**Hand-over note: powered left hand with forearm**

The customer is a specialist maker of arm prostheses that sells through orthopaedic workshops. They need a powered prosthetic left hand on a forearm, for adults whose arm ends below the elbow. Muscle signals steer it. Volume: 150 a year.

**In use**
- Pinch, key grip, and a fist that wraps round uneven things; open to fist within 1.2 s.
- Lift 0.5 kg on any one fingertip or on the thumb.
- Keep its grip with the power off. A stretched finger then bears 32 N at the middle of its end part and the thumb 40 N on its gripping side, near its middle. The closed hand carries 152 N, along the arm or across it.
- With a dead battery, the wearer must get free of a hand locked round a rail, using the other hand and no tool.
- The other hand turns the palm, in steps of 15° or finer.
- Daily wear with sweat and dust; no washing under water.

**Size and mass**
- Wrist joint to fingertip: 195 mm at most; over the knuckles: 90 mm.
- Elbow crease to wrist joint: 250 mm at most; forearm no thicker than 100 mm, for a shirt sleeve.
- Whole arm: 900 g at most.

**Given interfaces**
- Limb: 60 x 65 mm at the elbow crease, about 50 mm across near its end, 100 mm long. The elbow is 63 mm across its bones and 55 mm above them. Each wearer gets a fit from their own cast. No shoulder harness.
- The workshops' skin electrodes: 27 x 18 x 10 mm, flange 31 x 22 x 1.5 mm.
- 7.4 V supply, to suit the workshops' chargers; 8 hours on a charge.

**Service and making**
- A workshop must be able to change a damaged finger with hand tools.
- The maker is a precision machine shop. It can't hob gears, and has nobody who laminates fibre shells by hand.

---

## What one digit must lift and hold

A 195 mm hand leaves 46 mm from knuckle to middle joint and about 40 mm beyond. If the middle joint follows the knuckle at about 1.3:1 near the open end, its lever adds to the knuckle's.

| Axis | Lift 0.5 kg | Hold, power off |
|---|---|---|
| Knuckle, longest finger | 4.9 N x (76 + 1.3 x 30 mm) = 0.56 N m | 32 N x (64 + 1.3 x 18 mm) = 2.8 N m |
| Thumb bend | 4.9 N x 55 mm = 0.27 N m | 40 N x 40 mm = 1.6 N m |
| Thumb swing | 4.9 N x 81 mm = 0.40 N m | 40 N x 0.34 x 67 mm = 0.92 N m |

At the knuckle, holding asks five times as much as lifting, so the gearing must hold, not the motor.

## Main choices

| Question | Taken | Rejected | Why |
|---|---|---|---|
| Where do the motors sit? | Five in the first segments of the digits, one in the palm | Six in the palm, with tendons | Six 11.6 mm housings take 70 mm and would fit, but each tendon needs tensioning, and a damaged finger no longer comes off as a unit |
| What holds the grip? | Worm | Bevel gears and a brake | The brake needs room in every digit |
| What bends the middle joint? | Links from the knuckle | A second motor | The little finger ends 26.5 mm past that joint; the short motor is 29 mm long |
| What frees the hand? | Sprung latch in the wrist | Screwed wrist | A hand locked on a rail can't be unscrewed |
| What keeps the arm on? | Two springy wings over the elbow, tied by a strap | Suction liner | The wings need no liner between skin and electrodes |

## A worm that walks round a fixed wheel

All six drives are alike. A 10 mm gearmotor lies in a tubular housing and turns a worm, which walks round a gear segment fixed in the base. Four drives have a 34 mm motor; the little finger and the thumb swing have a 29 mm one. Each is rated at 0.5 N m, with a 0.85 N m peak at 1 A.

The worm's lead angle is atan(0.5 / 5.8) = 4.9°. It locks if friction stays above about 0.08.

2.8 N m at the wheel's 4.25 mm pitch radius puts 660 N on the mesh. I estimate 1400 MPa on the flanks and 730 MPa at the tooth root. Bronze would yield, so the segment is hardened 420 steel against a nickel-plated, greased worm. Without hobbing, its eight throated gaps are sawn one by one, then run in with a lapping worm.

The rest of the load path:
- **Front thrust guide:** 660 N on 7.3 mm² of bronze is 90 MPa.
- **Segment's shank:** plugged into the base 9.5 mm behind the axle, it takes 295 N and bends with 260 MPa.
- **Motor:** the worm slides on the flat of the shaft, so no thrust reaches the gearhead.

## Curling the fingertip with two links

Crossed links run from pins above the knuckle axle to pins below the middle axle. As the knuckle turns 90°, the middle joint goes from 17° to 127°.

The closed finger is the worst case, because the link's lever shrinks to 3.2 mm. With 32 N on the pad there: 32 N x 34 mm / 3.2 mm / 2 = 170 N on each. The 1.2 x 1.6 mm strip, arched by 1.3 mm, then sees 90 MPa of pull and 430 MPa of bending. That calls for spring steel.

## Thumb and palm

The thumb's swing drive lies across the palm, with its housing screwed to the frame, so its gear segment turns with the thumb arm. Metal stops limit the swing to 80° and the bend to 60°.

The frame is a milled plate with a keel. 152 N across the hand acts 38 mm ahead of the screw holes in its neck. About 90 mm³ of section modulus is left there, so that is 65 MPa; 32 N on each of four stretched fingers, some 115 mm ahead, is 165 MPa. Each finger base stands on 1 mm rubber. Steel spacers under its two screws limit the squeeze to 0.2 mm.

## A wrist that turns, clicks and lets go

A plug on the hand turns in two bronze bushes 12 mm apart. 152 N x 75 mm / 12 mm is 950 N, or about 12 MPa on the rear bush. Four stretched fingers with 32 N each raise that to about 20 MPa. Six sprung balls run on 36 flutes, which gives 10° steps.

The latch reaches 1.4 mm into the plug's groove. A button under the wrist moves it 1.6 mm and the hand pulls off. A rim stands 1 mm over the button, so that a strap or an edge doesn't press it.

## Hanging the arm on the elbow

The socket sits in the shell at its collar and, 80 mm ahead, at a round nose. 152 N x 277 mm = 42 N m becomes a couple of 525 N.

The wings close from 63 to 55 mm, so each springs 4 mm when the arm is put on, with an estimated 27 N. Stiffer wings would be hard to get into, but wings as soft as these hold only 2 x 27 N x (0.18 slope + 0.4 friction) = 31 N along a straight arm.

So a strap of coated webbing, 16 x 2.5 mm, ties the wings together behind the elbow. For 152 N, each side of the elbow must be pressed with 152 N / 2 / 0.58 = 131 N. A wing gives its 27 N only when it is sprung by 4 mm, and the closed strap keeps it from opening that far. So the strap may have to give all 131 N; as a plain pull, that is 5 MPa in the webbing beside a stud. But its ends leave the studs square to that press, and draw the wings in only as they lean inward. The real pull is therefore higher, and must be worked out on a wearer's cast. The strap tightens as the elbow's bones push the wings apart. The other hand slips its slit end over a stud, and off again, without a tool.

## Power and leads

A 7.4 V, 1300 mAh battery lies between socket and wrist. Six drives at 1 A take 6 A of its 8 A. A four-pole coaxial connector crosses the wrist, so the palm can turn all the way round. Finger leads run in a groove under the housing, then in a loop at the knuckle. They are potted in the base, so that no pull reaches the plugs on the board.

## Pieces at 150 a year

| Pieces | Material | Process and what it asks |
|---|---|---|
| Housings, finger bases, forks, thumb arm and base, frame | Aluminium 7075 | Milled, anodised; inner corners have cutter radii |
| Worms, axles, link pins, detent nut | Steel 420 | Turned, the nut's flutes milled, hardened; running fits ground |
| Gear segments | Steel 420 | Milled, sawn, hardened, ground |
| Bushes, thrust guides | Phosphor bronze | Turned |
| Wrist plug; rings and latch cover | Aluminium 7075; 6061 | Turned, milled, anodised |
| Spring links; latch | Stainless 301; 304 | Laser-cut; link eyes reamed |
| Shell, socket, covers, lids, thumb core | PA12 | Sintered from powder; no tools, and each socket can follow its cast |
| Sleeves, fingertips, thumb cover | Silicone | Pressed in small two-part moulds round a core |
| Rubber seats; electrode cushions, battery pad, patch | NBR; silicone, foam, felt | Laser-cut sheet |
| Spacers, thumb joint caps, strap studs | Stainless 303 | Turned |
| Detent and latch springs | Spring steel | Coiled |
| Controller board | FR4 | Four layers, parts soldered on |

Motors, battery, electrodes, switch, connectors, vibration motor, strap webbing and screws are bought. The webbing is cut, punched and slit to the wearer's measure.

## Assembly and changing a finger

1. Bond the motor into its housing; fit guides and worm, and set the end float.
2. Plug the gear segment into its base and fit the axle, then links, sleeve, lid, fork and fingertip.
3. Screw fingers, thumb unit and wrist plug to the frame; add the board and plug in the leads.
4. Close the covers with five screws.
5. Screw the strap to the socket's wings with its two studs. Fit battery, switch and socket in the shell, then the wrist unit. Push the hand in until it clicks.

A finger comes off with the covers open, one plug pulled and two screws out. For the ring finger the board must be lifted too, as its edge overlaps one screw head by 0.6 mm.

## Check against the brief

| Target | Verdict |
|---|---|
| Pinch, key grip, fist | To be tested on the first hand |
| Fist in 1.2 s | To be tested: running free, the little finger is the slowest, with 90° at 88°/s = 1.0 s; the soft covers add drag |
| Lift 0.5 kg | To be tested: 0.56 N m is under the peak but over the rating, so for short strokes only |
| 32 N and 40 N, power off | To be tested; the tooth flanks are the tightest point |
| 152 N across the arm | To be tested: the frame's 65 MPa is far under the 500 MPa or so at which 7075 yields, but the closed fingers, with 38 N each if they share evenly, and the limb, with 42 N m over its 100 mm, are still to be worked out |
| 152 N along the arm | To be tested: with 131 N on each side, the elbow holds 2 x 131 N x (0.18 slope + 0.4 friction) = 152 N on a straight arm, with nothing to spare; the skin must bear it |
| Free from a locked hand | To be tested: the button frees the hand, but a fingertip must press it to 2.6 mm below its rim |
| Palm steps of 15° | Met: 10° |
| Hand 195 x 90 mm | Met: 175 mm open, 80 mm over the pin heads |
| Forearm 250 mm, 100 mm thick | Met: 220 and 87 mm |
| 900 g | Not shown yet: 820 g is planned, which leaves only 80 g; the pieces must be summed and the first arm weighed |
| 8 hours at 7.4 V | To be tested: 9.6 Wh allows 1.2 W on average; the workshops must still be asked whether their chargers fit the charging socket |
| Limb, electrodes, no harness | Sizes met: the room is 60 x 65 mm at the crease, 51 mm across at the electrodes and 104 mm deep, and the electrodes have 28 x 19 mm openings; the strap stays at the elbow, so there is no harness, but the pull above is still to be tested |
| Sweat and dust | To be tested: the finger joints are open and need regreasing |
| Finger change | Met: five cover screws, one plug and two finger screws; for the ring finger, the board's three screws too |

Other weak spots: self-locking rests on friction, so it needs a shake test. The motors must show 0.157 N m at the gearhead shaft at 1 A on arrival, or the peak torque isn't there.

## A heavy bag may still pull the arm off

With the strap left open, the wings hold 31 N alone, so the wearer must close it before carrying anything. No arm goes out for daily wear until the strap has held 152 N along a wearer's straight arm, with the skin unhurt and the elbow still free to bend.

design.py (build123d, millimetres) builds the pieces and their assembly, and ends with product, the parts list, where each made piece names the folder of its shop programs. Its other words: bodies: what moves as one, the first standing still; joins: how the copies of a body hold; joints: a tree, each at 0 in the pose drawn; stops: copies that meet at the end of a range; loops: pins that close a linkage; couples: gears, screws, belts and cables; followers: pushed along until they touch; springs: their two ends; cables: drawn only; order: each copy with the way it comes from, and how far; show: about six seconds of the product at work; stands: false if it is held, hung or bolted down; mounted: what a wall, door or bench holds; yearly: how many are made in a year; spec: the ratings, loads, sizes and flows of such a product; drives: what moves each axis; tools: tool points with their payload. Part 1 of 4:

FILE: design.py
"""Powered left prosthetic hand with six worm drives, on a forearm shell with its socket, battery and electrodes."""

import functools
import math
from bisect import bisect
from itertools import accumulate

from build123d import *


# ISO coarse threads, hexagon keys and clearance holes
PITCH = {1.6: 0.35, 2: 0.4, 2.5: 0.45, 3: 0.5, 4: 0.7}
CLEARANCE = {1.6: 1.8, 2: 2.2, 2.5: 2.7, 3: 3.4}
CAP_HEAD = {1.6: (3, 1.5), 2: (3.8, 1.5), 2.5: (4.5, 2)}  # ISO 4762: head, key
SUNK_HEAD, SUNK_HEIGHT = 6.7, 1.86  # ISO 10642 M3
LEAD_IN = 0.3

# The worm drive of all six joints. x runs along the housing from the axle, z to the back of the finger.
MODULE, TEETH, SHIFT, PRESSURE_ANGLE, BACKLASH = 0.5, 17, 0.5, 20, 0.03
WORM_PITCH_D, WORM_L, WORM_HUB_L, END_FLOAT = 5.8, 6.6, 0.3, 0.03
JOURNAL_BORE, WORM_HUB_D, JOURNAL_L, JOURNAL_CHAMFER = 3.7, 3.67, 1.5, 0.2
WHEEL_R, WHEEL_W, WHEEL_BEVEL, WHEEL_FLAT, WHEEL_THROAT_R, WHEEL_PLAY, GAP_FLOOR_W = 5.2, 4.8, 0.4, 4, 3, 0.1, 0.46
SHANK_HOLE, SHANK_D, SHANK_END, SHANK_FILLET, SHANK_CHAMFER, SHANK_HOLE_END = 4, 3.98, -10.9, 0.2, 0.2, -12.2
GAP_ANGLES = [(k + 0.5) * 360 / TEETH for k in range(-2, 6)]  # the worm walks from 90 degrees (open) to -5
WORM_LEAD = math.pi * MODULE
LEAD_ANGLE = math.degrees(math.atan(MODULE / WORM_PITCH_D))  # 4.9 degrees: the grip holds with the power off
WHEEL_PITCH_R = MODULE * TEETH / 2
CENTRES = WORM_PITCH_D / 2 + WHEEL_PITCH_R + SHIFT * MODULE
WHEEL_TIP_R = WHEEL_PITCH_R + (1 + SHIFT) * MODULE
MOTOR_D, MOTOR_L, SHORT_MOTOR_L, MOTOR_FACE = 10, 34, 29, 6.6
PILOT_D, PILOT_L, CARRIER_D, CARRIER_Z = 4, 1, 7, (2.5, 4)
SHAFT_D, SHAFT_FLAT, SHAFT_END, SHAFT_BORE, FLAT_OVERRUN = 2, 0.7, -4.5, 2.05, 0.5
CHAMBER_D, CHAMBER_END, GUIDE_D, GUIDE_FACE, GUIDE_CHAMFER = 7, 5, 6.97, WORM_L / 2, 0.5
REAR_GUIDE_L, GUIDE_NOSE_L, GUIDE_RELIEF_D, GUIDE_KEY = 4.2, 1.4, 6.7, 2
GUIDE_THREAD, GUIDE_PITCH, GUIDE_THREAD_L, GUIDE_TAP = 7.5, 0.5, 2.2, 3
GUIDE_SCREW_X, GUIDE_SCREW_L = -4.2, 2.5
AXLE_HOLE, AXLE_D, AXLE_L, AXLE_TAP, AXLE_CHAMFER = 3, 2.98, 17.4, 4.8, 0.15
BUSH_HOLE, BUSH_D, BUSH_FLANGE_D, BUSH_FLANGE_L, BUSH_LEAD = 4, 4.02, 5, 1.2, (0.15, 0.5)
BUSH_BORE = 3.02  # closes by 0.01 when the bush is pressed in
WAFER_D, WAFER_H, WAFER_L, WAFER_SEAT_D, WING_R, WING_W, WING_DEPTH = 4.6, 0.6, 4, 5, 1.4, 0.5, 1.2

# Drive housing
HOUSING_W, HOUSING_BOTTOM, HOUSING_TOP, HOUSING_REAR = 11.6, 1.5, 13.3, -7.5
HOUSING_EDGE_R, HOUSING_HEEL_R, CHEEK_R, CHEEK_Z, CHEEK_FILLET = 3, 1, 4, -1, 2.1
MOTOR_BORE, SLOT_W, SLOT_R = 10.1, 5.4, 1.6
SLOT_TOP, SLOT_END, WHEEL_ROOM_TOP, WHEEL_ROOM_X = 2.8, 6, 5.5, 5.2
BUSH_L = (HOUSING_W - WHEEL_W - WHEEL_PLAY) / 2  # the bushes' inner ends keep the worm in the middle of the wheel's throat
GROOVE_Y, GROOVE_W, GROOVE_TOP, NOTCH_TOP, NOTCH_L = -4.25, 1.5, 2.7, 5.5, 4.5
GROOVE_BEND, GROOVE_EXIT = 9, 6
FIRST_L, SHORT_FIRST_L, MIDDLE_Z, HOUSING_NOSE = 46, 41, 8.4, 3.3
SWING_HOUSING_END, BELLY_START, BELLY_BOTTOM, BELLY_SCREWS = 35, 14, -1.5, (18, 25, 32)
LID_PLUG_D, LID_END, LID_TOP_R, LID_CHIN, LID_EDGE_R, LEAD_ROOM, MOTOR_GAP = 9.8, 6.3, 2.9, 3.5, 1, 3.5, 0.3

# Finger base and thumb base
FORK_GAP, BASE_W, CLEVIS_W, WEB_FACE, WEB_BACK = 14.2, AXLE_L, 18.6, -8, -11
BASE_R, BASE_TOP, EAR_R = 5.7, 10.5, 2.4
FACET_Y, FACET_SWEEP, FACET_LEAN = 6.8, 8, 30
CHEEK_SEAM_X, CHEEK_SEAM_DEPTH, CHEEK_SEAM_ANGLE = -8.5, 0.3, 60
TAIL_W, TAIL_TOP, TAIL_END, TAIL_FILLET, TAIL_SCREWS = 9, -0.5, -28.5, 3.1, (-17.5, -25.5)
SPACER_HOLE, SPACER_D, SPACER_BORE, SPACER_SEAT, SPACER_CHAMFER = 3.5, 3.48, 2.6, 0.8, 0.1
LEAD_HOLE_D, BASE_LEAD_HOLE, LEAD_BUSH = 2, (-5.8, -3), (1.6, 1.97, 3)
THUMB_BASE_R, THUMB_BASE_TOP, THUMB_BASE_EDGE = 6.5, 10, 1.5
CAP_D, CAP_H, CAP_SEAT_D, CAP_NOTCH_D, CAP_NOTCH_R, CAP_RELIEF_D, CAP_RELIEF_L = 7.6, 0.8, 8, 1, 2.7, 1.4, 1.3
SEAT_SCREWS, SEAT_DOWEL, SEAT_LEAD_HOLE = ((-4.7, -0.7), (4.7, -0.7)), (0, 5.5), (-4.2, -3.7)
LEDGE_Y, LEDGE_TOP, STEP_TOP, CHIN_TOP = 4.7, -4.4, 3.2, -5.6  # the stops of the thumb

# The crossed four-bar linkage: 90 degrees at the knuckle bend the middle joint from 17 to 127 degrees
KNUCKLE_RANGE, MIDDLE_OPEN = 90, 17
BASE_PIN, FORK_PIN = (6, 6), (6.5, -3.5)
PIN_D, LINK_PIN_D, LINK_PIN_L, PIN_CHAMFER, PIN_HEAD_D, PIN_HEAD_H = 2, 2.02, 2.8, 0.2, 3.2, 0.4  # the link pin is a press fit, H7/s6
LINK_T, LINK_W, LINK_ARCH, EYE_D, EYE_BORE, EYE_FILLET = 1.2, 1.6, 1.3, 4.5, 2.05, 2
LINK_Y = (HOUSING_W + FORK_GAP) / 4

# Fork, from the middle axle
FORK_W, FORK_R, FORK_END, FORK_BOTTOM, FORK_EDGE_R, FORK_CHIN_R = AXLE_L, 3.2, 12, FORK_PIN[1] - EAR_R, 1.5, 1
THROAT_X, THROAT_R, RELIEF_ANGLE, RELIEF_DISTANCE = 9, 2.6, 39, 7.9
SCOOP_X, SCOOP_R = 4.2, 7
TANG_W, TANG_TOP, TANG_BOTTOM, TANG_END, SHORT_TANG_END = 7, 0.2, -3.4, 30, 22
BARB_W, BARB_L, BARB_R, TANG_FILLET, TIP_STRETCH = 9.6, 4, 0.8, 2.1, 0.3

# Soft covers. A row: x, y from, y to, z from, z to, fullness above and below, height of the widest line
TIP_COLLAR = [(FORK_END, -8.7, 8.7, -6.4, 3.3, 5, -2), (14.5, -8.1, 8.1, -7, 3.3, (3.5, 3.2), -2), (18, -7.5, 7.5, -7.8, 3.3, (2.7, 2.5), -2)]
TIP_ROWS = TIP_COLLAR + [(26, -7.1, 7.1, -8.5, 3.1, (2.6, 2.3), -1.8), (38, -6.1, 6.1, -6.8, 2.6, (2.7, 2.3), -1.2)]
LONG_TIP_ROWS = TIP_COLLAR + [(29, -7.1, 7.1, -8.5, 3.1, (2.6, 2.3), -1.8), (42, -6.1, 6.1, -6.8, 2.6, (2.7, 2.3), -1.2)]
SHORT_TIP_ROWS = TIP_COLLAR + [(26.5, -6.5, 6.5, -7, 2.8, (2.6, 2.3), -1.2)]
TIP_END, SHORT_TIP_END = (7, 15.5), (5, 13)  # lengths of the dome and of the flat nail
NAIL_Z, NAIL_RAMP, NAIL_BLEND_R, TIP_RELIEF_W = 2.1, 3, 4, 12.4
SLEEVE_START, SLEEVE_SHORT_OF = 9.5, 8
SLEEVE_ROWS = [(SLEEVE_START, -8.4, 8.4, -2.4, 14, (2.9, 3), 5), (15, -8.6, 8.6, -2.9, 14.2, (2.9, 3), 5), (25, -8.3, 8.3, -1.6, 14.2, (2.9, 3.5), 5)]
SLEEVE_MOUTH = (-8.3, 8.3, -1.2, 14.2, (3, 4), 5)
SLEEVE_CUTBACK, SLEEVE_CUTBACK_Z, STRETCH = 7, 6, 0.1
LINK_ROOM_W, LINK_ROOM_TOP = 14.4, 9
THUMB_ROWS = [(7.5, -7.4, 7.4, -3, 14.3, (3.2, 2.6), 6), (20, -7.4, 7.4, -3, 14, (3.3, 2.6), 6), (31, -7.6, 7.6, -3, 15.6, (2.8, 2.6), 6), (46, -7.6, 7.6, -3.8, 14.4, (3.1, 2.4), 5.5), (62, -7.2, 7.2, -3.2, 13.6, (2.6, 2.3), 5)]
THUMB_DOME, THUMB_ROOM_W = 8.5, 12.2
CORE_END, CORE_W, CORE_BOTTOM, CORE_TOP, CORE_NECK_L, CORE_BARB = 56.5, 8, 2, 8.5, 2, 0.6
APRON_R, APRON_ANGLE, APRON_Y = (6.3, 7.5), 85, (-4.1, 4.1)

# Thumb arm, from the swing axle
ARM_H, ARM_FORWARD, ARM_L, THUMB_ROLL = 16, 23.5, 33, 20
STEM_BACK, STEM_FRONT, STEM_REACH, SPIGOT_W, SPIGOT_H, SPIGOT_L, SPIGOT_R = -24, -4.5, -17, 15.6, 13.6, 14.5, 3.5
SEAT_CENTRE = (THUMB_BASE_TOP - THUMB_BASE_R) / 2
ARM_LEAD_HOLE, ARM_SHANK_HOLE_END, SEAT_TAP, SEAT_DOWEL_L = (-5.4, -5.5), -11.5, 6, 6
ARM_NOTCH, ARM_SEAM = ((-30, -22), (6, 12), (6, 9.5)), 0.4
ARM_COVER_ROWS = [(WEB_BACK - SPIGOT_L, -10, 10, -8.2, 15, 3.6, 2.4), (-18, -9.6, 9.6, -7.2, 11.8, 4, 2), (WEB_BACK, -9.3, 9.3, -6.5, 10, 5, SEAT_CENTRE)]

# The hand. X runs along the wrist axis from the front ring, Y to the little finger, Z out of the back.
# A finger: knuckle axle, fan angle, first segment, angle in this pose
FINGERS = {"index": ((86, -21, 0), -5, FIRST_L, 10.5), "middle": ((89, 0.5, 0), -1, FIRST_L, 6.5), "ring": ((87, 20.5, 0), 6, FIRST_L, 3.5), "little": ((75, 39, -3), 13, SHORT_FIRST_L, 6)}
SWING_AXLE, SWING_POSE, SWING_RANGE, BEND_RANGE = (32, -15.5, -8), 23.5, (15, 95), 60
ADAPTOR_T, ADAPTOR_SQUEEZE, ADAPTOR_BACK, ADAPTOR_SIDES = 1, 0.2, 57, (-23.5, 23.5)
FRAME_TOP = -BASE_R - ADAPTOR_T + ADAPTOR_SQUEEZE
SPACER_L = TAIL_TOP - FRAME_TOP + SPACER_SEAT
FRAME_FLOOR, FRAME_BOTTOM, FRAME_R, FRAME_FILLET = -9.5, -12.5, 41.5, 3.1
FRAME_OUTLINE = [(9.2, -13), (13, -20), (19.5, -20), (19.5, -2), (51, -2), (51, -22), (90, -24), (90, 43), (52, 37.6), (47, 35.6), (43, 32), (24, 23.5), (13, 20), (9.2, 13)]
KEEL, KEEL_BOTTOM, BOSS_BOTTOM, BOSS_W = [(5, -12), (42, -12), (42, 22), (21, 22), (21, 12), (5, 12)], -15.5, -13.5, 5.6
SWING_SCREW_SEAT, HEAD_PLAY = -14.5, 0.4
FRAME_POCKET, FRAME_POCKET_SIZE, BUZZER_D, BUZZER_H = (48.5, 8), (15, 13), 10, 2.7
KNUCKLE_CENTRE = (38, 2)
PALM_ROWS = [(7, -21, 22, -18, 16.5, (2.3, 2.8), -2), (14, -24, 25, -20, 18, (2.5, 3.5), -2), (26, -26, 30, -21, 18.5, (2.8, 3.5), -2), (42, -26.5, 37, -20, 18.5, (3.2, 4), -2), (58, -27.5, 44, -18.6, 17.7, (3.8, 4.7), -2), (72, -28.5, 46.5, -17, 17, (4.5, 4.5), -2), (93, -28.5, 47, -16, 16.5, (5, 4.5), -2)]
NOSE = [(38, 18), (46.2, 14.8), (49, 6.5), (49, -1), (45, -6), (45, -10.5), (43.2, -15.3), (36, -18.5)]  # radius and height of the knuckle arch
COVER_WALL, SEAM_GAP, SEAM_LEAN = 1.6, 0.3, 0.75
SEAM = [(0, -12), (17, -9.6), (35, -7.5), (48, -7.2), (56, -9.5), (65, -14), (80, -18)]
HEEL_SWEEP, ARCH_CORNER_R, BASE_ROOM, WEB_BOTTOM = 15.4, 6, 0.4, 4
WINDOW_X, WINDOW_TOP, WINDOW_Y, WINDOW_R = (19.7, 50), 1.5, -3, 3
TAB_X, TAB = 4, [(-14, 8), (-5, 12), (-10.5, 16)]
LIP_D, LIP = 2, [(64.5, -22.6, 12.9), (72.5, -22.6, 13.9), (77.5, -19.5, 14.7), (80.2, -14.8, 14.6), (82.9, -9, 13.7), (83.1, -4, 14.5), (83.1, 0.5, 14.8), (83.2, 5, 14.5), (83.8, 10.4, 13.1), (81.9, 15.5, 14.2),
                 (80, 20.5, 14.3), (78.4, 25.2, 13.4), (76.9, 29.2, 11.8), (73.4, 33, 12.3), (69.2, 37.2, 11.7)]
COLUMN_D, COLUMN_PILOT, COLUMN_SEAT, COLUMN_HEAD_D, COVER_SCREW_L = 5, 1.7, -14.5, 4.8, 16
BACK_COLUMNS = [(16.5, 17, FRAME_FLOOR), (42.5, 28, FRAME_TOP), (70, 8.7, FRAME_TOP)]
SIDE_COLUMNS = [(16.5, -17, FRAME_FLOOR), (54, -20, FRAME_TOP)]

# Controller board and its sockets: place on the edge, and the way the mouth faces
BOARD_X, BOARD_Y, BOARD_T, BOARD_R, STANDOFF_L, STANDOFF_TAP = (20, 60), (-13, 23), 1, 2, 13, 5
BOARD_Z = FRAME_TOP + STANDOFF_L
STANDOFFS = [(23.1, 19.5), (46, 19.5), (54, -9.5)]
MOTOR_SOCKETS = {"index": (BOARD_X[1], -3, 0), "middle": (BOARD_X[1], 4, 0), "ring": (BOARD_X[1], 12, 0), "little": (53, BOARD_Y[1], 90), "thumb": (45, BOARD_Y[0], -90), "swing": (31, BOARD_Y[1], 90)}
BUZZER_SOCKET, WRIST_SOCKET = (38.5, BOARD_Y[1], 90), (BOARD_X[0], 3, 180)
SH_SOCKET, PICO_SOCKET, PLUG_OUT, SOCKET_WALL, PLUG_GRIP, SOCKET_INSET = (4.25, 4, 2.9), (6.1, 12.7, 2), 1.8, 0.4, 0.05, 1  # JST SH 2-way; Molex Pico-Lock 6-way
SH3_SOCKET = (4.25, 5, 2.9)  # JST SH 3-way: the vibration motor's plug is too wide for a drive's socket

# Wrist: the hand's plug turns in two bushes, and a sprung latch in its groove keeps it in
RING_D, FRONT_RING_L, RING_RECESS_D, RING_RECESS_L, RING_LIP_D, RING_CHAMFER = 45, 4, 35.6, 2.6, 31.1, 0.5
RING_SCREWS, RING_SCREW_R, RING_COUNTERBORE_D, RING_COUNTERBORE_L, RING_TAP = 12, 20, 3.2, 1.8, 3.5
FLANGE_D, FLANGE_L, FLANGE_STEP, NECK_D, NECK_L, TONGUE_END, TONGUE_TOP = 35, 2.2, (32, 0.5), 28, 9, 20, -2
WRIST_PLAY, WRIST_PRESS = 0.05, 0.04
FRONT_BUSH_BORE, FRONT_BUSH_SEAT, FRONT_BUSH_NOSE, FRONT_BUSH_BACK = 28, 32, 31, -7.5
REAR_BUSH_BORE, REAR_BUSH_SEAT, REAR_BUSH_FLANGE, REAR_BUSH_L = 18, 21, (23, 0.6), 4
SEAL_CORD, SEAL_ROOM_D, SEAL_X, PLUG_SHOULDER = 1.5, 30.5, -8.3, -9.5  # O-ring 28 x 1.5, squeezed by 15%
PLUG_REAR, PLUG_TIP_D, PLUG_CONE_L, PLUG_RELIEF_D, PLUG_RELIEF_W, PLUG_BORE, PLUG_CHAMFER = -26.6, 14, 3, 18.6, 1.6, 7, 0.7
TONGUE_SCREWS = [(x, y) for x in (12, 17.2) for y in (-7, 7)]
NUT_THREAD, NUT_PITCH, NUT_D, NUT_L, NUT_NOSE, SHOULDER_D = 20, 1, 27, 5, 0.5, 23.5
DETENTS, DETENT_DEPTH, DETENT_X, BALL_D, BALL_MOUTH, BALL_SEAT_R = 36, 0.5, -12.3, 3, 2.8, 13.9
FLUTE_D = BALL_D + 0.2
BALL_R, FLUTE_R = (NUT_D / 2 - DETENT_DEPTH + d / 2 for d in (BALL_D, FLUTE_D))
DETENT_ANGLES, DETENT_HOLE, DETENT_PLUG_L, DETENT_TAP = range(0, 360, 60), 3.3, 3, 4.6
SPRING_D, SPRING_WIRE, SPRING_COILS, SPRING_FREE, SPRING_L = 3, 0.5, 3, 4.5, 3.7  # 11 N on each ball: with its seal the wrist holds 1.5 N m
SOCKET_RING_BACK, SOCKET_RING_FLOOR, SOCKET_RING_ROOM = -23.5, -15.5, 27.2
LATCH_FLOOR, LATCH_T, LATCH_W, LATCH_R, LATCH_HOLE, LATCH_TRAVEL, LATCH_PLAY = -19.6, 3, 24, 4.2, 18.4, 1.6, 0.1
LATCH_ENDS, LATCH_TONGUE_W, LATCH_REACH, LATCH_TAP, LATCH_GROOVE_D = (-15, 14), 6, 22.3, 4, 15
LATCH_BACK = LATCH_FLOOR - LATCH_T - LATCH_PLAY
LATCH_DROP_PLAY, LEDGE_CHAMFER = 0.25, 0.6  # the groove overlaps the latch's pocket on both sides, so the latch drops in wherever it lies
LATCH_SPRING_WIRE, LATCH_SPRING_COILS, LATCH_SPRING_FREE, LATCH_SPRING_L = 0.4, 6, 8, 6.4  # 4 N locked, 8 N pressed
BUTTON_D, BUTTON_H, BUTTON_STEM_D, BUTTON_STEM_L, BUTTON_THREAD_L, BUTTON_ROOM_R = 9, 2, 4.5, 3.3, 3, 2.6  # DIN 464 M2
GUARD_FOOT_D, GUARD_TOP_D, GUARD_MOUTH_D, GUARD_OVER, GUARD_EDGE_R = 21, 16, 12.4, 1, 0.8
HUB_FLANGE_D, HUB_FLANGE_L, HUB_D, HUB_ROOM_D, HUB_FLOOR, HUB_BACK, HUB_SCREW_R, HUB_TAP = 41, 2, 23, 18.6, -27.3, -30.3, 16.5, 4
COAX_D, COAX_BORE, COAX_L, COAX_FLANGE_D, COAX_FLANGE_L, COAX_PIN_D, COAX_SCREW_R = 10, 10.1, 14, 22, 2, 4, 8
COAX_TAIL_D, COAX_TAIL, HARNESS_SOCKET, POWER_SOCKET = 12, 5, (5, 5.8, 2.8), (5, 7.5, 3.6)
SHELL_SCREW_X, SHELL_SCREW_ANGLES, SHELL_SCREW_TOP, SHELL_TAP = -10, (75, 165, 255), 24.7, 4.4
KEY_SCREW_X, KEY_SCREW_ANGLES, KEY_SCREW_L = -7.5, (15, 45), 5

# Forearm
FOREARM_ROWS = [(-214, -32, 38, -41, 40, 2, 4.5), (-180, -36, 42, -43, 43, 2, 2), (-140, -42, 42, -43.5, 43, 2, 0), (-100, -44, 40, -43.5, 43, 2, 0), (-70, -39, 36, -40.5, 40, 2, 0), (-40, -32, 31, -33, 32, 2, 0), (-15, -26, 25.5, -25.5, 25.5, 2, 0), (-1.5, -23.8, 23.8, -23.8, 23.8, 2, 0)]
SHELL_WALL, WRIST_SEAT_D, WRIST_STEP_D, WRIST_STEP_L = 1.8, 45.3, 42, 3
SLOT_X, SLOT_ANGLE, SLOT_SIZE, SLOT_FLOOR, SLOT_BOSS = -28.5, -21, (9, 27), 24, 5.5
SLOT_RIMS, SLOT_RIM_R, SLOT_RIM_AXIS, SLOT_RIM_ARC = [(-7.5, 6.9), (-4.2, 4.3), (4.2, 2), (7.5, 2.9)], 4, -36, 36
SWITCH_PLATE, SWITCH_BODY, SWITCH_SCREW_Y, SWITCH_Y, SWITCH_TRAVEL = (8.4, 24.4, 1), (7, 15, 5.5), 9.9, -4, 2.5
KNOB, KNOB_STEM, KNOB_RIB, CHARGE_Y, CHARGE_D, CHARGE_COLLAR = (6, 5, 3), (3, 2), 0.4, 4.5, 3.6, (5.4, 2.8)
PATCH_X, PATCH_CENTRE, PATCH_R, PATCH_T, PATCH_ANGLES = (-190, -134), (1.5, 1), 41, 2, (17, 45)
ELBOW_X, ELBOW_SEAT_L, SEAT_WALL, SEAT_PLAY, BRIM_L, COLLAR_STEP = FOREARM_ROWS[0][0], 15, 2, 0.2, 3, 0.4
CUP_WALL, CUP_END, CUP_END_R, CUP_Y = 3, -112.8, 12, 3
# The wings are 63 apart inside at the condyles and 55 above them, and follow the elbow toward its inner, larger condyle
WING_ROWS = [(-280, -20, 42, -42, 36, 6, -10), (-269, -20, 41, -42, 36, 6, -9), (-247, -26, 43, -42, 36, 5, -5), (-231, -28.5, 41.5, -42, 36, (3.4, 4), -3)]
WING_ROOT_WALL, CROWN_WALL = 4.5, 9
CUP_ROWS = [(-175, -28, 34, -32.5, 32.5, 2.1, 1.5), (-150, -25.5, 31.5, -28.3, 28.3, 2.2, 0), (CUP_END, -18, 24, -21, 21, 2, 0)]
TRIM, TRIM_R, BRIM_EDGE_R = [(-220, 23), (-278, -3), (-278, -20), (-220, -30)], 7, 1.2  # the edge of the brim and its wings, from the side
ELBOW_SCREWS, ELBOW_SCREW_OUT = [(-206, 40), (-206, 320), (-178, 160), (-178, 200)], 3  # x and angle
STRAP_X, STRAP_Y, STRAP_Z, STRAP_SEAT, STRAP_BOSS = -267, 10.5, -10.5, 34.5, (10, 5)  # midway between the studs; from there to the wings' bosses
STRAP_W, STRAP_T, STRAP_END, STRAP_BACK, STRAP_R, STRAP_HOLE, STRAP_SLIT = 16, 2.5, 8, 30.5, 23, 6.1, (0.5, 7.5)
STUD_NECK_D, STUD_HEAD_D, STUD_HEAD_H, STUD_THREAD_L = 6, 9, 2, 4
INSERT_D, INSERT_L, INSERT_HOLE_L, RIB_W, RIB_END = 4, 4, 4.8, 12, -172
NOSE_D, NOSE_X, NOSE_LEAD, BULKHEAD_T, BULKHEAD_HUB, CABLE_HOLE_D, CABLE_HOLE_AT = 48, (-129, -120), 1.5, 2, 2.5, 9, (-6, 31)
ELECTRODE, ELECTRODE_FLANGE, ELECTRODE_X, ELECTRODE_R, ELECTRODE_TILT = (27, 18, 10), (31, 22, 1.5), -150, 23.5, 10
MOUNT_RIM, MOUNT_T, MOUNT_SQUEEZE, MOUNT_LEDGE = 3, 3, 0.25, 2
BATTERY, BATTERY_FRONT, BRIDGES, BRIDGE_H = (52, 34, 14), -58, ((-61, -56), (-100, -98)), 20
PAD, PAD_T = (12, 16), 4  # squeezed by 30% between battery and socket

WRIST_HEIGHT, ARM_SLOPE, WRIST_POSE = 36, 4.5, -10


# ---- Frames of the links

def turned(point, angle):
    """A point (x, z) after its link has bent by that angle."""
    c, s = math.cos(math.radians(angle)), math.sin(math.radians(angle))
    return point[0] * c + point[1] * s, point[1] * c - point[0] * s


def underside_at(angle, z):
    """The x at which the underside of a housing passes that height, when it has bent by that angle."""
    return (HOUSING_BOTTOM - z * math.cos(math.radians(angle))) / math.sin(math.radians(angle))


def link_ends(length, knuckle, middle):
    """Both link pins, seen from the drive housing."""
    x, z = turned(FORK_PIN, middle)
    return turned(BASE_PIN, -knuckle), (length + x, MIDDLE_Z + z)


def link_length(length):
    return math.dist(*link_ends(length, 0, MIDDLE_OPEN))


def middle_angle(length, knuckle):
    """The angle to which the links pull the middle joint."""
    low, high = 0, 145
    while high - low > 1e-7:
        angle = (low + high) / 2
        low, high = (angle, high) if math.dist(*link_ends(length, knuckle, angle)) > link_length(length) else (low, angle)
    return low


def link_place(finger, side):
    _, _, length, knuckle = FINGERS[finger]
    (x0, z0), (x1, z1) = link_ends(length, knuckle, middle_angle(length, knuckle))
    return HOUSING[finger] * Pos(x0, side * LINK_Y, z0) * Rot(0, math.degrees(math.atan2(z0 - z1, x1 - x0)), 0) * Rot(90, 0, 0) * Pos(0, 0, -LINK_T / 2)


def spot(place, x=0, y=0, z=0):
    return (place * Pos(x, y, z)).position


def way(place, x, y, z):
    return (spot(place, x, y, z) - spot(place)).normalized()


def radial(x, angle, r):
    """A place on a circle round the arm's axis, with z pointing outward."""
    return Pos(x, 0, 0) * Rot(angle, 0, 0) * Pos(0, 0, r)


def elbow_section(inset):
    """The shell's section at its elbow end, made smaller all round."""
    _, y0, y1, z0, z1, n, mid = FOREARM_ROWS[0]
    return y0 + inset, y1 - inset, z0 + inset, z1 - inset, n, mid


def on_collar(x, angle):
    """A place on the oval of the socket's collar, with z square to it and pointing outward."""
    y0, y1, z0, z1, _, mid = elbow_section(SEAT_WALL + SEAT_PLAY)
    s, c = math.sin(math.radians(angle)), math.cos(math.radians(angle))
    a, b = (y1 - y0) / 2, abs((z1 if c > 0 else z0) - mid)
    return Pos(0, (y0 + y1) / 2, mid) * radial(x, angle, 1 / math.hypot(s / a, c / b)) * Rot(math.degrees(math.atan2(s / a ** 2, c / b ** 2)) - angle, 0, 0)


SIDES = (-1, 1)
ALONG_X = Rot(0, 90, 0)
FOREARM = Pos(0, 0, WRIST_HEIGHT) * Rot(0, 0, -90) * Rot(0, ARM_SLOPE, 0)
HAND = FOREARM * Rot(WRIST_POSE, 0, 0)
KNUCKLE = {name: Pos(*at) * Rot(0, 0, fan) for name, (at, fan, _, _) in FINGERS.items()}
STEM = Rot(0, 0, 180 + ARM_FORWARD)
THUMB_SEAT = STEM * Pos(ARM_L, 0, 0) * Rot(90 - THUMB_ROLL, 0, 0) * Pos(0, 0, -SEAT_CENTRE)
POSE = {**{name: row[3] for name, row in FINGERS.items()}, "thumb": 0, "swing": SWING_POSE}
BASE = {name: HAND * place for name, place in KNUCKLE.items()}
SWING_BASE = HAND * Pos(*SWING_AXLE) * Rot(0, 0, 90) * Rot(0, -SWING_POSE, 0)
BASE |= {"thumb": SWING_BASE * THUMB_SEAT, "swing": SWING_BASE}
HOUSING = {name: BASE[name] * Rot(0, POSE[name], 0) for name in POSE}
WORM = {name: HOUSING[name] * Pos(0, 0, CENTRES) * ALONG_X * Rot(0, 0, TEETH * (POSE[name] - 90)) for name in POSE}
FORK = {name: HOUSING[name] * Pos(length, 0, MIDDLE_Z) * Rot(0, middle_angle(length, knuckle), 0) for name, (_, _, length, knuckle) in FINGERS.items()}
SLOT = radial(SLOT_X, SLOT_ANGLE, SLOT_FLOOR)
INSERT_PLACES = [on_collar(*at) for at in ELBOW_SCREWS]
STRAP_PLACES = [Pos(STRAP_X, STRAP_Y + s * STRAP_SEAT, STRAP_Z) * Rot(-90 * s, 0, 0) for s in SIDES]  # on the wings, with z pointing outward
LATCH = Pos(LATCH_BACK + LATCH_PLAY / 2, 0, 0) * ALONG_X  # its x points down, to the button
BUTTON = radial(LATCH_BACK + (LATCH_PLAY + LATCH_T) / 2, 180, LATCH_REACH)


# ---- Sculpted bodies

def section(x, y0, y1, z0, z1, n, mid, slope, side):
    """The outline across X at x: y0 to y1 wide at height mid, z0 to z1 high. n: 2 an ellipse, 3 full, 6 nearly square; (above, below) if they differ. Both halves lean in from mid by slope, the draft."""
    y, half, edges = (y0 + y1) / 2, (y1 - y0) / 2, []
    for high, power in zip((z1 - mid, z0 - mid), n if isinstance(n, tuple) else (n, n)):
        if abs(high) < 1e-6:
            edges.append(Edge.make_line((x, y1, mid), (x, y0, mid)))
            continue
        lean = min(slope * abs(high), 0.6 * half)
        turns = [k * math.pi / 400 for k in range(401)]
        rise = [abs(math.sin(t)) ** (2 / power) if 0 < k < 400 else 0 for k, t in enumerate(turns)]
        fine = [Vector(x, y + (half - lean * r) * math.copysign(abs(math.cos(t)) ** (2 / power), math.cos(t)), mid + high * r) for t, r in zip(turns, rise)]
        run = [0, *accumulate((b - a).length for a, b in zip(fine, fine[1:]))]
        spots = [(bisect(run, s := run[-1] * k / 12) - 1, s) for k in range(1, 12)]
        points = [fine[0], *(fine[i] + (fine[i + 1] - fine[i]) * ((s - run[i]) / (run[i + 1] - run[i])) for i, s in spots), fine[-1]]
        ways = [Vector(0, -lean, way * high).normalized() * (run[-1] / 12) for way in (1, -1)]
        edges.append(Edge.make_spline(points, ways, parameters=list(range(13)), scale=False))
    return Wire([edges[side < 0], Edge.make_line((x, y0, mid), (x, y1, mid))] if side else edges)


def rounded(s, depth, how):
    """Rows that close the end s over depth: a "dome", a barrel about "y" or "z" (which narrows at its tip, for draft), or "flat" with an edge of that radius."""
    x, y0, y1, z0, z1, n, mid = s
    y, out = (y0 + y1) / 2, []
    for f in (0.12, 0.2, 0.3, 0.4, 0.5, 0.6, 0.7, 0.8, 0.87, 0.93, 0.97, 0.99, 1):
        fy, fz = {"dome": (f, f), "y": (1, f), "z": (f, 1 - (1 - f) ** 4 * 1.3), "flat": (1, 1)}[how]
        edge = abs(depth) * (1 - f) * (how == "flat")
        out.append((x + depth * (1 - math.sqrt(1 - f * f)), y + (y0 - y) * fy + edge, y + (y1 - y) * fy - edge, mid + (z0 - mid) * fz + edge, mid + (z1 - mid) * fz - edge, n, mid))
    return out


def even(rows):
    """Rows at even steps, on curves that pass through the given ones and never overshoot them: a loft through uneven sections bulges."""
    flat = [(*r[:5], *(r[5] if isinstance(r[5], tuple) else (r[5], r[5])), r[6]) for r in rows]
    steps = [math.hypot(b[0] - a[0], max(abs(v - u) for u, v in zip(a[1:5], b[1:5]))) for a, b in zip(flat, flat[1:])]
    rates = [[(v - u) / h for u, v in zip(a, b)] for a, b, h in zip(flat, flat[1:], steps)]
    slopes = [rates[0], *([2 * p * q / (p + q) if p * q > 0 else 0 for p, q in zip(a, b)] for a, b in zip(rates, rates[1:])), rates[-1]]
    out, count = [], min(max(round(sum(steps) / 15), 20), 40)
    for i in range(count):
        s, k = i * sum(steps) / (count - 1), 0
        while k < len(steps) - 1 and s > steps[k]:
            s, k = s - steps[k], k + 1
        t, h = s / steps[k], steps[k]
        r = [(1 + 2 * t) * (1 - t) ** 2 * a + t * (1 - t) ** 2 * h * p + t * t * (3 - 2 * t) * b + t * t * (t - 1) * h * q for a, b, p, q in zip(flat[k], flat[k + 1], slopes[k], slopes[k + 1])]
        out.append((*r[:5], (r[5], r[6]), r[7]))
    return out


def laid(rows, wall, start, end, past):
    rows = [(*r[:5], r[5] if len(r) > 5 else 2.5, r[6] if len(r) > 6 else (r[3] + r[4]) / 2) for r in rows]
    if wall:
        slope = lambda k, i: (rows[min(k + 1, len(rows) - 1)][i] - rows[max(k - 1, 0)][i]) / (rows[min(k + 1, len(rows) - 1)][0] - rows[max(k - 1, 0)][0])
        rows = [(r[0], *(r[i] + wall * math.hypot(1, slope(k, i)) * (1 if i % 2 else -1) for i in range(1, 5)), *r[5:]) for k, r in enumerate(rows)]
    for way, how in ((1, start), (-1, end)):
        first, rest = (rows[0], rows[1:]) if way > 0 else (rows[-1], rows[-2::-1])
        first = (first[0] + way * (wall if how else -past * bool(wall)), *first[1:])
        rows = ((rounded(first, way * max(how[0] - wall, 1), how[1]) if how else [first]) + rest)[::way]
    return even(rows)


def body(rows, wall=0.0, start=None, end=None, side=0, past=1.0, draft=1.5, at=Plane.XY):
    """A smooth solid along X through rows (x, y0, y1, z0, z1, n, mid); n and mid may be left off; mid = z0 (a flat bottom) is for solid bodies with square or dome ends only.
    start, end: (depth, "dome", "y", "z" or "flat") closes that end inside the first or last x, round or with an edge radius, and the next row lies further in than depth; None cuts it square and leaves it open.
    With wall: the room inside, which runs past an open end. side: 1 or -1 gives only what lies above or below mid; a room then reaches 1 past it, so that a half shell is the one less the other. at: where X, Y and Z lie."""
    rows = [(*r[:6], r[6] - side * bool(wall)) for r in laid(rows, wall, start, end, past)]
    near = [(rows[max(k - 1, 0)], rows[min(k + 1, len(rows) - 1)]) for k in range(len(rows))]
    steep = [min(math.hypot(1, max(abs(b[1] - a[1]), abs(b[2] - a[2])) / (b[0] - a[0])), 4) for a, b in near]
    return Solid.make_loft([at * section(*r, math.tan(math.radians(draft)) * s, side) for r, s in zip(rows, steep)])


# ---- Features that many pieces share

FROM_BASE = (Align.CENTER, Align.CENTER, Align.MIN)
FROM_TOP = (Align.CENTER, Align.CENTER, Align.MAX)


def hole(at, along, d, depth, point=False):
    """A round hole in the piece being built; with point, it ends in a drill's cone."""
    with Locations(Plane(at, z_dir=along)):
        Cylinder(d / 2, depth, align=FROM_BASE, mode=Mode.SUBTRACT)
    if point:
        with Locations(Plane(at, z_dir=along).offset(depth)):
            Cone(d / 2, 0, 0.3 * d, align=FROM_BASE, mode=Mode.SUBTRACT)


def drill_depth(size, depth):
    return depth + 2 * PITCH[size]


def tapped(at, along, size, depth):
    """A blind thread, with the tap drill's hole under it."""
    hole(at, along, size, depth)
    hole(at, along, size - PITCH[size], drill_depth(size, depth), point=True)


def countersink(at, along, d, depth=LEAD_IN):
    with Locations(Plane(at, z_dir=along)):
        Cone(d / 2 + depth, d / 2, depth, align=FROM_BASE, mode=Mode.SUBTRACT)


def block(xs, ys, zs, mode=Mode.ADD, place=Location()):
    with Locations(place * Pos(sum(xs) / 2, sum(ys) / 2, sum(zs) / 2)):
        Box(*(abs(b - a) for a, b in (xs, ys, zs)), mode=mode)


def across(width):
    return -width / 2, width / 2


def revolved(profile, axis=Axis.Z, mode=Mode.ADD):
    """Revolves (radius, z) about Z, or (x, radius) about X."""
    with BuildSketch(Plane.XZ) as half:
        Polygon(*profile, align=None)
    revolve(half.sketch, axis, mode=mode)


def hexagon_socket(top, key, depth):
    with BuildSketch(Plane.XY.offset(top)) as socket:
        RegularPolygon(key / 2, 6, major_radius=False)
    extrude(socket.sketch, amount=depth, dir=(0, 0, -1), mode=Mode.SUBTRACT)


def corners_at(sketch, *points):
    return [min(sketch.vertices(), key=lambda v: math.dist((v.X, v.Y), p)) for p in points]


def round_top(width, bottom, top, radius, x=0):
    """A section across x whose two upper corners are round."""
    with BuildSketch(Plane.YZ.offset(x)) as outline:
        with Locations((0, bottom)):
            Rectangle(width, top - bottom, align=(Align.CENTER, Align.MIN))
        fillet(outline.vertices().group_by(Axis.Y)[-1], radius)
    return outline.sketch


def tangent(a, ra, b, rb):
    """The line that touches two circles on the right of the way from a to b."""
    angle = math.atan2(b[1] - a[1], b[0] - a[0]) - math.acos((ra - rb) / math.dist(a, b))
    return [(c[0] + r * math.cos(angle), c[1] + r * math.sin(angle)) for c, r in ((a, ra), (b, rb))]


def shaft_section(d, flat, z):
    with BuildSketch(Plane.XY.offset(z)) as outline:
        Circle(d / 2)
        with Locations((flat, 0)):
            Rectangle(d, d, align=(Align.MIN, Align.CENTER), mode=Mode.SUBTRACT)
    return outline.sketch


# ---- The drive

def housing_side(end, belly):
    with BuildSketch(Plane.XZ) as side:
        with BuildLine():
            underside = [(BELLY_START, HOUSING_BOTTOM), (BELLY_START, BELLY_BOTTOM), (end, BELLY_BOTTOM)] if belly else [(end, HOUSING_BOTTOM)]
            Polyline((CHEEK_R, CHEEK_Z), (CHEEK_R, HOUSING_BOTTOM), *underside, (end, HOUSING_TOP), (HOUSING_REAR, HOUSING_TOP), (HOUSING_REAR, HOUSING_BOTTOM), (-CHEEK_R, HOUSING_BOTTOM), (-CHEEK_R, CHEEK_Z))
            ThreePointArc((-CHEEK_R, CHEEK_Z), (0, -CHEEK_R), (CHEEK_R, CHEEK_Z))
        make_face()
        roots = [(x, HOUSING_BOTTOM) for x in (-CHEEK_R, CHEEK_R, *[BELLY_START] * belly)]
        fillet(corners_at(side, *roots), CHEEK_FILLET)
        fillet(corners_at(side, (HOUSING_REAR, HOUSING_TOP)), HOUSING_HEEL_R)
    return side.sketch


def housing_slots():
    """The floors of the slot for the gear segment's shank and of the room for its teeth"""
    floors = []
    for x0, x1, top in ((2 * HOUSING_REAR, SLOT_END, SLOT_TOP), (-WHEEL_ROOM_X, WHEEL_ROOM_X, WHEEL_ROOM_TOP)):
        with BuildSketch(Plane.XY.offset(top)) as floor:
            with Locations(((x0 + x1) / 2, 0)):
                RectangleRounded(x1 - x0, SLOT_W, SLOT_R)
        floors.append(floor.sketch)
    return floors


def drive_housing(end, belly=False):
    """The tube for the gearmotor, the worm chamber, and two cheeks that straddle the gear segment."""
    with BuildPart() as housing:
        extrude(housing_side(end, belly), amount=HOUSING_W / 2, both=True)
        extrude(round_top(HOUSING_W, -2 * CHEEK_R, HOUSING_TOP, HOUSING_EDGE_R, HOUSING_REAR), amount=end - HOUSING_REAR, mode=Mode.INTERSECT)
        for floor in housing_slots():
            extrude(floor, amount=-HOUSING_TOP, mode=Mode.SUBTRACT)
        hole((end, 0, CENTRES), (-1, 0, 0), MOTOR_BORE, end - MOTOR_FACE)
        hole((HOUSING_REAR, 0, CENTRES), (1, 0, 0), CHAMBER_D, CHAMBER_END - HOUSING_REAR)
        hole((HOUSING_REAR, 0, CENTRES), (1, 0, 0), PILOT_D, MOTOR_FACE - HOUSING_REAR)
        hole((HOUSING_REAR, 0, CENTRES), (1, 0, 0), GUIDE_THREAD, GUIDE_TAP)
        countersink((end, 0, CENTRES), (-1, 0, 0), MOTOR_BORE)
        hole((0, -HOUSING_W / 2, 0), (0, 1, 0), BUSH_HOLE, HOUSING_W)
        for s in SIDES:
            countersink((0, s * HOUSING_W / 2, 0), (0, -s, 0), BUSH_HOLE)
        hole((GUIDE_SCREW_X, 0, HOUSING_TOP), (0, 0, -1), 2, HOUSING_TOP - CENTRES)
    return housing.part


def lead_ways(motor):
    """The groove in which the motor's lead runs back to the side of the knuckle, and the notch through which it leaves the bore: centre line and floor"""
    start, end = MOTOR_FACE + motor - 1 + GROOVE_W / 2, MOTOR_FACE + motor - 1 + NOTCH_L - GROOVE_W / 2
    return [([(end, GROOVE_Y), (GROOVE_BEND, GROOVE_Y), (GROOVE_EXIT, -LINK_Y)], GROOVE_TOP), ([(end, GROOVE_Y), (start, GROOVE_Y)], NOTCH_TOP)]


def finger_housing(length, motor):
    with BuildPart() as housing:
        add(drive_housing(length + HOUSING_NOSE))
        hole((length, -HOUSING_W / 2, MIDDLE_Z), (0, 1, 0), BUSH_HOLE, HOUSING_W)
        for points, top in lead_ways(motor):
            with BuildSketch(Plane.XY.offset(top)):
                for a, b in zip(points, points[1:]):
                    SlotCenterPoint(((a[0] + b[0]) / 2, (a[1] + b[1]) / 2), b, GROOVE_W)
            extrude(amount=-HOUSING_TOP, mode=Mode.SUBTRACT)
    return housing.part


def make_housing():
    return finger_housing(FIRST_L, MOTOR_L)


def make_short_housing():
    return finger_housing(SHORT_FIRST_L, SHORT_MOTOR_L)


def make_swing_housing():
    with BuildPart() as housing:
        add(drive_housing(SWING_HOUSING_END, belly=True))
        for x in BELLY_SCREWS:
            hole((x, 0, BELLY_BOTTOM), (0, 0, 1), 2, CENTRES - BELLY_BOTTOM)
    return housing.part


def gearmotor(length):
    with BuildPart() as motor:
        revolved([(SHAFT_BORE / 2, -PILOT_L), (PILOT_D / 2 - 0.02, -PILOT_L), (PILOT_D / 2 - 0.02, 0), (MOTOR_D / 2 - LEAD_IN, 0), (MOTOR_D / 2, LEAD_IN), (MOTOR_D / 2, length), (0, length), (0, CARRIER_Z[1]), (CARRIER_D / 2 + 0.1, CARRIER_Z[1]), (CARRIER_D / 2 + 0.1, CARRIER_Z[0]), (SHAFT_BORE / 2, CARRIER_Z[0])])
    return motor.part


def make_gearmotor():
    return gearmotor(MOTOR_L)


def make_short_gearmotor():
    return gearmotor(SHORT_MOTOR_L)


def make_motor_shaft():
    """The output shaft with the last planet carrier. Its flat runs on past the worm, so that no thrust reaches the gearhead."""
    shoulder = GUIDE_FACE + FLAT_OVERRUN
    with BuildPart() as shaft:
        extrude(shaft_section(SHAFT_D, SHAFT_FLAT, SHAFT_END), amount=shoulder - SHAFT_END)
        with Locations((0, 0, shoulder)):
            Cylinder(SHAFT_D / 2, MOTOR_FACE + CARRIER_Z[0] + 0.03 - shoulder, align=FROM_BASE)
        with Locations((0, 0, MOTOR_FACE + sum(CARRIER_Z) / 2)):
            Cylinder(CARRIER_D / 2, CARRIER_Z[1] - CARRIER_Z[0] - 0.06)
    return shaft.part


def worm_profile():
    """From the round journal at the rear to the thrust hub at the front: radius and z."""
    tip, hub, shoulder, rear = WORM_PITCH_D / 2 + MODULE, WORM_HUB_D / 2, WORM_L / 2 - WORM_HUB_L, -WORM_L / 2 - JOURNAL_L
    crest = shoulder - (tip - hub) * math.tan(math.radians(30))
    return [(hub - JOURNAL_CHAMFER, rear), (hub, rear + JOURNAL_CHAMFER), (hub, -shoulder), (tip, -crest), (tip, crest), (hub, shoulder), (hub, WORM_L / 2)]


def make_worm():
    """One right-hand start. It slides on the shaft's flat, so that the guides take its thrust."""
    tip, root = WORM_PITCH_D / 2 + MODULE, WORM_PITCH_D / 2 - 1.25 * MODULE
    flank = math.tan(math.radians(PRESSURE_ANGLE))
    with BuildSketch(Plane.XZ) as gap:
        Polygon(*[(r, s * (WORM_LEAD / 4 + (r - WORM_PITCH_D / 2) * flank)) for r, s in ((root, -1), (tip + 0.1, -1), (tip + 0.1, 1), (root, 1))], align=None)
    turn = Solid.sweep(gap.sketch.face(), Wire([Edge.make_helix(WORM_LEAD, WORM_LEAD, root)]), is_frenet=True)
    with BuildPart() as worm:
        revolved([(0, -WORM_L / 2 - JOURNAL_L), *worm_profile(), (0, WORM_L / 2)])
        for k in range(-3, 3):
            add(turn.moved(Pos(0, 0, k * WORM_LEAD)), mode=Mode.SUBTRACT)
        extrude(shaft_section(SHAFT_BORE, SHAFT_FLAT + (SHAFT_BORE - SHAFT_D) / 2, 0), amount=WORM_L, both=True, mode=Mode.SUBTRACT)
    return worm.part


def wheel_root(z):
    """The radius of the gaps' floor at that height: it follows the worm's crest, a quarter of a module clear."""
    return CENTRES - math.sqrt((WORM_PITCH_D / 2 + 1.25 * MODULE) ** 2 - z * z)


def wheel_flank(r, z, side):
    """The point at that radius and height on one flank of a gap along x: the furthest that the worm's thread reaches as the two roll together."""
    root = wheel_root(z)
    lead = lambda x: side * WORM_LEAD * math.atan2(z, CENTRES - x) / math.tau
    angles = [GAP_FLOOR_W / 2 / r + lead(root) / WHEEL_PITCH_R]
    for x in (root + (r - root) * k / 60 for k in range(61)):
        thinning = (math.hypot(CENTRES - x, z) - WORM_PITCH_D / 2) * math.tan(math.radians(PRESSURE_ANGLE))
        roll = math.acos(min(x / r, 1))
        angles.append((WORM_LEAD / 4 + BACKLASH / 2 - thinning + lead(x)) / WHEEL_PITCH_R + abs(roll - r * math.sin(roll) / WHEEL_PITCH_R))
    return r * math.cos(max(angles)), side * r * math.sin(max(angles)), z

def gap_section(z):
    radii = [wheel_root(z) + (WHEEL_R + MODULE / 2 - wheel_root(z)) * (k / 12) ** 2 for k in range(13)]
    left, right = (Edge.make_spline([Vector(wheel_flank(r, z, s)) for r in radii], parameters=list(range(len(radii)))) for s in SIDES)
    return Wire([left, Edge.make_line(left @ 1, right @ 1), right, Edge.make_line(right @ 0, left @ 0)])


def make_gear_segment():
    """A sector of a throated worm wheel, run in by hand with a lapping worm: two teeth always bear, each along a line of 3 to 4 mm.
    It sits on the axle, and its round shank, plugged into the web of the base, takes the torque"""
    face, r, shank = WHEEL_W / 2, WHEEL_R, SHANK_D / 2
    gap = Solid.make_loft([gap_section((face + 0.1) * k / 6) for k in range(-6, 7)])
    with BuildPart() as gear:
        revolved([(0, -face), (r - WHEEL_BEVEL, -face), (r, WHEEL_BEVEL - face), (r, face - WHEEL_BEVEL), (r - WHEEL_BEVEL, face), (0, face)])
        block((SHANK_END, -WHEEL_FLAT), across(2 * r), across(2 * r), Mode.SUBTRACT)
        revolved([(SHANK_END, 0), (SHANK_END, shank - SHANK_CHAMFER), (SHANK_END + SHANK_CHAMFER, shank), (-WHEEL_FLAT, shank), (-WHEEL_FLAT, 0)], Axis.X)
        fillet(gear.edges().filter_by(GeomType.CIRCLE).filter_by_position(Axis.X, -WHEEL_FLAT, -WHEEL_FLAT), SHANK_FILLET)
        with BuildSketch(Plane.XZ.rotated((0, 0, GAP_ANGLES[0] - 180 / TEETH))), Locations((WHEEL_TIP_R + WHEEL_THROAT_R, 0)):
            Circle(WHEEL_THROAT_R)
        revolve(axis=Axis.Z, revolution_arc=len(GAP_ANGLES) * 360 / TEETH, mode=Mode.SUBTRACT)
        for angle in GAP_ANGLES:
            add(gap.rotate(Axis.Z, angle), mode=Mode.SUBTRACT)
        Hole(AXLE_HOLE / 2)
    return gear.part


def make_front_guide():
    length, r = CHAMBER_END - GUIDE_FACE, GUIDE_D / 2
    with BuildPart() as guide:
        revolved([(SHAFT_BORE / 2, 0), (r - GUIDE_CHAMFER, 0), (r, GUIDE_CHAMFER), (r, length - GUIDE_CHAMFER), (r - GUIDE_CHAMFER, length), (SHAFT_BORE / 2, length)])
    return guide.part


def make_rear_guide():
    """The worm's rear bearing. Its fine thread takes the thrust and sets the end float; the set screw locks it"""
    r, relief, crest, floor = GUIDE_D / 2, GUIDE_RELIEF_D / 2, GUIDE_THREAD / 2, JOURNAL_L + END_FLOAT
    thread_start = REAR_GUIDE_L - GUIDE_THREAD_L
    with BuildPart() as guide:
        revolved([(0, floor), (JOURNAL_BORE / 2, floor), (JOURNAL_BORE / 2, 0), (r - GUIDE_CHAMFER, 0), (r, GUIDE_CHAMFER), (r, GUIDE_NOSE_L), (relief, GUIDE_NOSE_L), (relief, thread_start), (crest, thread_start), (crest, REAR_GUIDE_L), (0, REAR_GUIDE_L)])
        hexagon_socket(REAR_GUIDE_L, GUIDE_KEY, REAR_GUIDE_L)
    return guide.part


def make_bush():
    with BuildPart() as bush:
        revolved([(BUSH_BORE / 2, -BUSH_FLANGE_L), (BUSH_FLANGE_D / 2 - LEAD_IN, -BUSH_FLANGE_L), (BUSH_FLANGE_D / 2, LEAD_IN - BUSH_FLANGE_L), (BUSH_FLANGE_D / 2, 0), (BUSH_D / 2, 0), (BUSH_D / 2, BUSH_L - BUSH_LEAD[1]), (BUSH_D / 2 - BUSH_LEAD[0], BUSH_L), (BUSH_BORE / 2, BUSH_L)])
    return bush.part


def make_axle():
    with BuildPart() as axle:
        Cylinder(AXLE_D / 2, AXLE_L)
        chamfer(axle.edges().filter_by(GeomType.CIRCLE), AXLE_CHAMFER)
        for s in SIDES:
            tapped((0, 0, s * AXLE_L / 2), (0, 0, -s), 2, AXLE_TAP)
    return axle.part


# ---- Fingers

def clevis_pocket(shank_hole_end, seat_d=0, lugs=()):
    """The room between two cheeks, round the stops, and the holes for the gear segment's shank and for the axle."""
    with BuildPart() as room:
        block((WEB_FACE, 20), across(FORK_GAP), across(40))
        for box in lugs:
            block(*box, Mode.SUBTRACT)
    add(room.part, mode=Mode.SUBTRACT)
    hole((0, 0, 0), (-1, 0, 0), SHANK_HOLE, -shank_hole_end)
    countersink((shank_face(lugs), 0, 0), (-1, 0, 0), SHANK_HOLE)
    axle_hole()
    for s in SIDES * bool(seat_d):
        hole((0, s * AXLE_L / 2, 0), (0, s, 0), seat_d, CLEVIS_W)


def shank_face(lugs):
    """The x at which the shank's hole begins: on the web, or on a stop that stands before it."""
    return max([WEB_FACE, *(xs[1] for xs, _, zs in lugs if zs[1] > 0)])


def axle_hole():
    hole((0, -AXLE_L / 2, 0), (0, 1, 0), AXLE_HOLE, AXLE_L)
    for s in SIDES:
        countersink((0, s * AXLE_L / 2, 0), (0, -s, 0), AXLE_HOLE)


def facet(side):
    """The slanted face on a cheek of the finger base, with side * y pointing out of it."""
    return Pos(WEB_BACK, side * FACET_Y, BASE_TOP) * Rot(0, 0, side * FACET_SWEEP) * Rot(side * FACET_LEAN, 0, 0)


def cheek_seam(side):
    """The floor of the seam between a cheek and the web: up the side, and on over the facet."""
    plane = Plane(spot(facet(side)), z_dir=way(facet(side), 0, side, 0)).offset(-CHEEK_SEAM_DEPTH)
    y = side * (BASE_W / 2 - CHEEK_SEAM_DEPTH)
    knee, top = (plane.intersect(Axis(*line)) for line in (((CHEEK_SEAM_X, y, 0), (0, 0, 1)), ((CHEEK_SEAM_X, 0, BASE_TOP + 0.5), (0, 1, 0))))
    return Vector(CHEEK_SEAM_X, y, -BASE_R - 0.5), knee, top


def finger_base_side():
    front, ridge = tangent((0, 0), BASE_R, BASE_PIN, EAR_R), tangent(BASE_PIN, EAR_R, (WEB_BACK, BASE_TOP), 0)
    with BuildSketch(Plane.XZ) as side:
        with BuildLine():
            Polyline(*ridge, (WEB_BACK, TAIL_TOP), (TAIL_END, TAIL_TOP), (TAIL_END, -BASE_R), (0, -BASE_R))
            RadiusArc((0, -BASE_R), front[0], -BASE_R)
            Line(*front)
            RadiusArc(front[1], ridge[0], -EAR_R)
        make_face()
        fillet(corners_at(side, (WEB_BACK, TAIL_TOP)), TAIL_FILLET)
    return side.sketch


def make_finger_base():
    with BuildPart() as base:
        extrude(finger_base_side(), amount=BASE_W / 2, both=True)
        for s in SIDES:
            block((TAIL_END, WEB_BACK), (s * TAIL_W / 2, s * BASE_W), across(40), Mode.SUBTRACT)
            block(across(40), (0, s * 5), across(20), Mode.SUBTRACT, facet(s))
            half = math.tan(math.radians(CHEEK_SEAM_ANGLE / 2))
            loft([Face(Wire.make_polygon([p, p + (-half, s, 0), p + (half, s, 0)])) for p in cheek_seam(s)], ruled=True, mode=Mode.SUBTRACT)
        clevis_pocket(SHANK_HOLE_END)
        hole((BASE_PIN[0], -BASE_W / 2, BASE_PIN[1]), (0, 1, 0), PIN_D, BASE_W)
        hole((WEB_FACE, *BASE_LEAD_HOLE), (-1, 0, 0), LEAD_HOLE_D, WEB_FACE - WEB_BACK)
        for x in TAIL_SCREWS:
            hole((x, 0, TAIL_TOP), (0, 0, -1), SPACER_HOLE, TAIL_TOP + BASE_R)
    return base.part


def make_spacer():
    """Dowels a finger base to the frame. The screw is tightened on it, and so squeezes the adaptor by a fifth and no more"""
    with BuildPart() as spacer:
        add(tube(SPACER_BORE, SPACER_D, SPACER_L))
        chamfer(spacer.edges().filter_by(GeomType.CIRCLE).group_by(SortBy.RADIUS)[-1].sort_by(Axis.Z)[0], SPACER_CHAMFER)
    return spacer.part


def make_link_pin():
    """Pressed in, with retaining compound, until its head meets the cheek; z = 0 at its inner end."""
    r, top = LINK_PIN_D / 2, LINK_PIN_L + PIN_HEAD_H
    with BuildPart() as pin:
        revolved([(0, 0), (r - PIN_CHAMFER, 0), (r, PIN_CHAMFER), (r, LINK_PIN_L), (PIN_HEAD_D / 2, LINK_PIN_L), (PIN_HEAD_D / 2, top), (0, top)])
    return pin.part


def make_lead_bush():
    """Keeps a moving lead off the edge of its hole"""
    return tube(*LEAD_BUSH)


def link_outline(length):
    """Two closed eyes, and between them a flat arch that lets the link spring."""
    span = link_length(length)
    with BuildSketch() as outline:
        SlotArc(Edge.make_three_point_arc((0, 0), (span / 2, LINK_ARCH), (span, 0)), LINK_W)
        with Locations((0, 0), (span, 0)):
            Circle(EYE_D / 2)
        fillet([v for v in outline.vertices() if 0.5 < v.X < span - 0.5 and abs(v.Y) > LINK_W / 4], EYE_FILLET)
    return outline.sketch


def spring_link(length):
    """Cut from spring strip. 32 N on the pad of a closed finger pull on each with 170 N: 520 MPa."""
    with BuildPart() as link:
        extrude(link_outline(length), amount=LINK_T)
        for x in (0, link_length(length)):
            hole((x, 0, 0), (0, 0, 1), EYE_BORE, LINK_T)
    return link.part


def make_link():
    return spring_link(FIRST_L)


def make_short_link():
    return spring_link(SHORT_FIRST_L)
